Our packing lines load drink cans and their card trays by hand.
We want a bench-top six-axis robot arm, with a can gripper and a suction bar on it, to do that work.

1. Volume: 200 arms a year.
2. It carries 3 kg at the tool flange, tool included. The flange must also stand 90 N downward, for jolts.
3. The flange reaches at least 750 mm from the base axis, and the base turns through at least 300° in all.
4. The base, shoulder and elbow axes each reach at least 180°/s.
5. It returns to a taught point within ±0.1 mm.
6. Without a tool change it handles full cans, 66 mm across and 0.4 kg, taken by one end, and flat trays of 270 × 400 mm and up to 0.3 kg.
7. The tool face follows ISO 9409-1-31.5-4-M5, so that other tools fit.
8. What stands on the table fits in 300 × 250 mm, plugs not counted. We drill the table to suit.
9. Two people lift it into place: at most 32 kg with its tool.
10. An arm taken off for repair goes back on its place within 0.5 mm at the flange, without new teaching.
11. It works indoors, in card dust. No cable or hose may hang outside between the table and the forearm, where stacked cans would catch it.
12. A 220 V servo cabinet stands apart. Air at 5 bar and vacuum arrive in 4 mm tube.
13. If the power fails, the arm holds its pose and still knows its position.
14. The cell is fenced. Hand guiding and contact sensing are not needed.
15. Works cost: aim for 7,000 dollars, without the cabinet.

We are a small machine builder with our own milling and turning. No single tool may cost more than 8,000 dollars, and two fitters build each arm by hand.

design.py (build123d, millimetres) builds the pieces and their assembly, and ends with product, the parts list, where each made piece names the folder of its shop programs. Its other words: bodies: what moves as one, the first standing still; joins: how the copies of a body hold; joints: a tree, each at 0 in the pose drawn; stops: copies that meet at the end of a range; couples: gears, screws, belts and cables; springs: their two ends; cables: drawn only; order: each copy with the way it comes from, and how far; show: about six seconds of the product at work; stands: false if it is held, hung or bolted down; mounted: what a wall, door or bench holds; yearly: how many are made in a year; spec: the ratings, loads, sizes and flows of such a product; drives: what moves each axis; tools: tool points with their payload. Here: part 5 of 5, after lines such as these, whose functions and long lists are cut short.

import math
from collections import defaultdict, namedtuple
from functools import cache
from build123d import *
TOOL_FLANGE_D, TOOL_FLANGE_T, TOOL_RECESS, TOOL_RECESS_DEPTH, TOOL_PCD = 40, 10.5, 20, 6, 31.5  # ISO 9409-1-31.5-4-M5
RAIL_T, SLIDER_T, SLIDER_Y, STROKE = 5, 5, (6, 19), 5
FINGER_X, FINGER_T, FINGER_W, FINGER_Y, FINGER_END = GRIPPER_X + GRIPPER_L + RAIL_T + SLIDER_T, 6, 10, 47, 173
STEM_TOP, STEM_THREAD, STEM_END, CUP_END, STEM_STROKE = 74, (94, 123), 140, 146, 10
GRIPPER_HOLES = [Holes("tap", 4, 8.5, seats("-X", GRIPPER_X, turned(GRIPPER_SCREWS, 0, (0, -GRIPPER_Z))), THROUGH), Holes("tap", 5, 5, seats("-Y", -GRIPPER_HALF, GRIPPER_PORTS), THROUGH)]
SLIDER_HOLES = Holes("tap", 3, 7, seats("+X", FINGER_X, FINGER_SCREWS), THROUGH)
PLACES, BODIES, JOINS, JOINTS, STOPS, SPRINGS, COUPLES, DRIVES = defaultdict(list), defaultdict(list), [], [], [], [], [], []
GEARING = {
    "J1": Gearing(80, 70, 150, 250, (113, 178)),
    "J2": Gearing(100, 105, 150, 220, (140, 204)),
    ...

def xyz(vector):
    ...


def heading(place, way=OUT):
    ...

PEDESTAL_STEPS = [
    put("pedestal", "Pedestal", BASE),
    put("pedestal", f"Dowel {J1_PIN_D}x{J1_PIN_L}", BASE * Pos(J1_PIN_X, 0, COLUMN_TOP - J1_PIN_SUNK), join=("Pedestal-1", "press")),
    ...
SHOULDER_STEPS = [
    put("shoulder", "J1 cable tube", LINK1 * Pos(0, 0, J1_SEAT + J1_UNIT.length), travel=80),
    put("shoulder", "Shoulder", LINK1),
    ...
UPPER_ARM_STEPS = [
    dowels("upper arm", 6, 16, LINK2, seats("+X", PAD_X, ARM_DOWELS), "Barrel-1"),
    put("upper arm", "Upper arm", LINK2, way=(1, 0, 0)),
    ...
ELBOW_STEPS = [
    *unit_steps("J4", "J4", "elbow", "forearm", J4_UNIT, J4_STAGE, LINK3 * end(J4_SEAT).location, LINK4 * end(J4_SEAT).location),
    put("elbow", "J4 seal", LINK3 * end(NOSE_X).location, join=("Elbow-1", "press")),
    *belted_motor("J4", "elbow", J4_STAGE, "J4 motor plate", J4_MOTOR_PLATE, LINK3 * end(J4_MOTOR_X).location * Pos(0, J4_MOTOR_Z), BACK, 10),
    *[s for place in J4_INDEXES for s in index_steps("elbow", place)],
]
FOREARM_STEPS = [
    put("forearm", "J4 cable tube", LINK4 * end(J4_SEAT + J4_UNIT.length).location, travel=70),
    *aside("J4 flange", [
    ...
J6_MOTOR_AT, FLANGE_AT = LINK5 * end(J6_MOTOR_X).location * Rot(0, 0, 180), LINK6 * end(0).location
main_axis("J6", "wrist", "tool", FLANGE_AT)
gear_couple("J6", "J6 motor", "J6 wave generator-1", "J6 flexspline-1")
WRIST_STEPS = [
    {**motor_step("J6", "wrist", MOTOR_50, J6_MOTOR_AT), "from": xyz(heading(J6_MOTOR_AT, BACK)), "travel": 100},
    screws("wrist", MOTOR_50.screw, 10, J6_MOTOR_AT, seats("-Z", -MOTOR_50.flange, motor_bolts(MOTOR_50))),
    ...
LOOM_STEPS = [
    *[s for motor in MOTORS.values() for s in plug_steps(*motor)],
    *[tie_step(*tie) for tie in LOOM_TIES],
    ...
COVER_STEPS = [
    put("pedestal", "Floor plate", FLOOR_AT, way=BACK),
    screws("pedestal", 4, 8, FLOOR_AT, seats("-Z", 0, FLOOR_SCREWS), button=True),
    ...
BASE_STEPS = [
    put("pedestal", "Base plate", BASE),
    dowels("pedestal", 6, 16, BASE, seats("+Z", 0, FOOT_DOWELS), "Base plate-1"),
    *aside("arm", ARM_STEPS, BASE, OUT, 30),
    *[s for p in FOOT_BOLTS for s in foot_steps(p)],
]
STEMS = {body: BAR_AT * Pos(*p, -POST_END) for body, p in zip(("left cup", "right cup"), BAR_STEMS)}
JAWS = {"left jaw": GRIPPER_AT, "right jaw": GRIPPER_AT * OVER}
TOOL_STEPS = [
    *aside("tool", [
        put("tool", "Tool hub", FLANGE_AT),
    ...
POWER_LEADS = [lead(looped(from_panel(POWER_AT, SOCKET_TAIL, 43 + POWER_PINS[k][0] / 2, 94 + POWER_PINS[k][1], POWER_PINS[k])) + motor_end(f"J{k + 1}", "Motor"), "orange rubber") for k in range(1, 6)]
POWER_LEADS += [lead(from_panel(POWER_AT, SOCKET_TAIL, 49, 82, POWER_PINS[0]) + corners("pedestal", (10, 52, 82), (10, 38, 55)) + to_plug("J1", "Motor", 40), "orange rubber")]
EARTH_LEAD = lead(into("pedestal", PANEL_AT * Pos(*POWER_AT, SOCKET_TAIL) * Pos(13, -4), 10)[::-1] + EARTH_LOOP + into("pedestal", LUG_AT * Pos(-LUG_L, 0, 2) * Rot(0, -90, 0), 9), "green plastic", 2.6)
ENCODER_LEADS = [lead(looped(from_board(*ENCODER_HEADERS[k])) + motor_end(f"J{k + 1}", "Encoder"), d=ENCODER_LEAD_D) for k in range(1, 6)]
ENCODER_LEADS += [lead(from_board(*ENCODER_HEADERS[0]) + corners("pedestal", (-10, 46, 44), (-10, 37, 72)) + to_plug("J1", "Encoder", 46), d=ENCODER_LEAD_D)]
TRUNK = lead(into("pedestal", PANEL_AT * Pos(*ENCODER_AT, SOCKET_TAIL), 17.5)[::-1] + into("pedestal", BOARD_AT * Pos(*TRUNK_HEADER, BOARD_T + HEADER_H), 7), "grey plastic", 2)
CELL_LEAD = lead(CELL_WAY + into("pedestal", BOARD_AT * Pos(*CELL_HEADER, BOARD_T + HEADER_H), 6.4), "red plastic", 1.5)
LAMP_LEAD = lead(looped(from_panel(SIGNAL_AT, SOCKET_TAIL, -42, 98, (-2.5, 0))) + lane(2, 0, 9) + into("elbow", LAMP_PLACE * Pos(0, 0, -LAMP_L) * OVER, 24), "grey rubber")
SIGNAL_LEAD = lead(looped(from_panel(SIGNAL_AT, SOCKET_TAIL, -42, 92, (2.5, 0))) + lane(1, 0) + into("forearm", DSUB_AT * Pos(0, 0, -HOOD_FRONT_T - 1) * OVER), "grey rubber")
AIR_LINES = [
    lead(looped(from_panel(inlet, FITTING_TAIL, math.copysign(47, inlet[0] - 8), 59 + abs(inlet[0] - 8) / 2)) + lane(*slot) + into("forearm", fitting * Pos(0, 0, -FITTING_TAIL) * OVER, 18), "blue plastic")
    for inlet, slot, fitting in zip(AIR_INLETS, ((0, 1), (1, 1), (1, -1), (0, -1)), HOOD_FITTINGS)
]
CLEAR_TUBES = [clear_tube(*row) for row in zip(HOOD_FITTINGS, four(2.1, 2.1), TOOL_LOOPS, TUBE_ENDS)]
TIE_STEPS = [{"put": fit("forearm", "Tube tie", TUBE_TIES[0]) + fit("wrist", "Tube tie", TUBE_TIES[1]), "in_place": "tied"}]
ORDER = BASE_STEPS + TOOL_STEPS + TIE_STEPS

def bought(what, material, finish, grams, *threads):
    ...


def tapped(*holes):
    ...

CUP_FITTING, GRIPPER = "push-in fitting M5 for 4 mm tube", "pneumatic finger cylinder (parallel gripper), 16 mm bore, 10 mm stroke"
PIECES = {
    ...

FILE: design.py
    "Gripper body": bought(GRIPPER, "aluminium 6061-T6", "aluminium", 95, *tapped(*GRIPPER_HOLES)),
    "Gripper slider": bought(GRIPPER, "stainless steel 420", "steel", 8, *tapped(SLIDER_HOLES)),
    **{name: {**bought("cable tie 3.6 x 250", "PA6", "white plastic", 0.5), "flexible": True} for name in ("J1 tie", "Bridge tie", "J4 tie", "Pair tie", "Motor tie 60", "Motor tie 40", "Tube tie")},
}

product = {
    "name": "Six-axis robot arm with suction bar and can gripper",
    "yearly": 200,
    "pieces": PIECES,
    "bodies": dict(BODIES),
    "joins": JOINS,
    "joints": JOINTS + [{"name": jaw, "type": "slide", "on": "tool", "moves": jaw, "at": xyz((place * Pos(FINGER_X, SLIDER_Y[0])).position), "axis": xyz(heading(place, (0, 1, 0))), "range": [-STROKE, 0]} for jaw, place in JAWS.items()],
    "stops": STOPS + [{"joint": jaw, "at": at, "between": [BODIES[jaw][0], "Gripper body-1"]} for jaw in JAWS for at in (-STROKE, 0)],
    "springs": SPRINGS,
    "couples": COUPLES,
    # One piston moves both jaws, with 34 N each at 5 bar; they come over a can from its end, and grip after 2 mm
    "drives": DRIVES + [{"joint": jaw, "by": ["Gripper body-1", BODIES[jaw][0]], "rated": 34, "peak": 45, "speed": 50} for jaw in JAWS],
    "tools": [{"on": "Tool flange-1", "at": xyz(FLANGE_AT.position), "payload_kg": 3}],
    # The cabinet holds the amplifiers, the supplies, the valves and the safety relay; its cables plug into the pedestal's panel.
    # 220 V three-phase from six servo amplifiers, each limited to its joint's peak torque: J1 2.8 A (4.6 peak); J2 2.8 A (3.8);
    #   J3 1.6 A (2.8); J4 1.1 A (2.1); J5 0.7 A (1.5); J6 0.7 A (1.8). Each has its fuse, and trips when its motor is overloaded.
    #   Power socket, then one orange lead a motor, to its square plug: U, V, W and earth of 0.3 mm2 (1.1 mm over thin-wall ETFE, 5 A)
    #   and two brake cores of 0.14 mm2 (0.8 mm), 3 mm across together.
    # No lead of the loom has a braid or a tight jacket, as the joints twist it: its cores of 0.05 mm copper alloy strands lie loose
    #   under a served screen, in a slack 0.35 mm sleeve.
    # The power socket's 38 poles: 18 phases, 12 brake cores, 6 motor earths, the screens, and the pedestal's earth.
    # Earth: a lead of 1.5 mm2 to the pedestal's own lug; each link by its motor's core and screen.
    # 24 V 3 A brake rail, one relay output a brake (0.3 A each), in the same leads. The brakes close without current.
    # 5 V 1 A encoder rail and six RS-485 pairs: encoder socket, trunk, encoder board with fuse and clamp diode, then one black lead
    #   a motor, to its flat plug. The 3.6 V lithium cell keeps the turn counts through a fuse and a diode while the rail is off.
    # 24 V 2 A user rail: signal socket, one grey lead to the lamp (17 mA) and one to the D-sub on the hood.
    # The pendant's stop button opens both channels of the safety relay, which cuts the amplifiers and the brake rail.
    # Air at 5 bar and vacuum: four inlets on the panel, blue tubes to the hood, clear tubes to the cups and the gripper.
    "cables": POWER_LEADS + ENCODER_LEADS + [EARTH_LEAD, TRUNK, CELL_LEAD, LAMP_LEAD, SIGNAL_LEAD] + AIR_LINES + CLEAR_TUBES,
    "order": ORDER,
    "show": [
        {"move": {"J2": -22, "J3": 10, "J5": 10}, "seconds": 1},
        {"move": {"J1": 80, "J2": -30, "J3": 25, "J4": 14.5, "J5": -8, "J6": 16}, "seconds": 1.2},
        {"move": {"J2": -5, "J3": 20, "J5": -60, "J6": 136}, "seconds": 1.2},
        {"move": {jaw: -STROKE for jaw in JAWS}, "seconds": 0.4},
        {"move": {"J1": -60, "J2": -45, "J3": -10, "J4": 60, "J5": -40}, "seconds": 1.5},
        {"move": {jaw: 0 for jaw in JAWS}, "seconds": 0.3},
        {"move": {joint: 0 for joint in GEARING}, "seconds": 1.4},
    ],
    "stands": False,
    "mounted": ["Base plate-1"],
    "spec": {
        "grams": 28300,
        "volts": 220,
        "mates": [["Tool flange-1", f"PCD {TOOL_PCD}"]],
        "loads": [{"on": "Tool flange-1", "newtons": 90, "way": [0, 0, -1], "at": xyz(FLANGE_AT.position)}],  # the payload, lifted at 2 g
        "flows": [{"of": "air", "bar": 0.8, "in": xyz((stem * Pos(0, 0, STEM_END + 1)).position), "out": xyz((stem * Pos(0, 0, STEM_TOP - 6)).position), "bore": 2} for stem in STEMS.values()],
    },
}
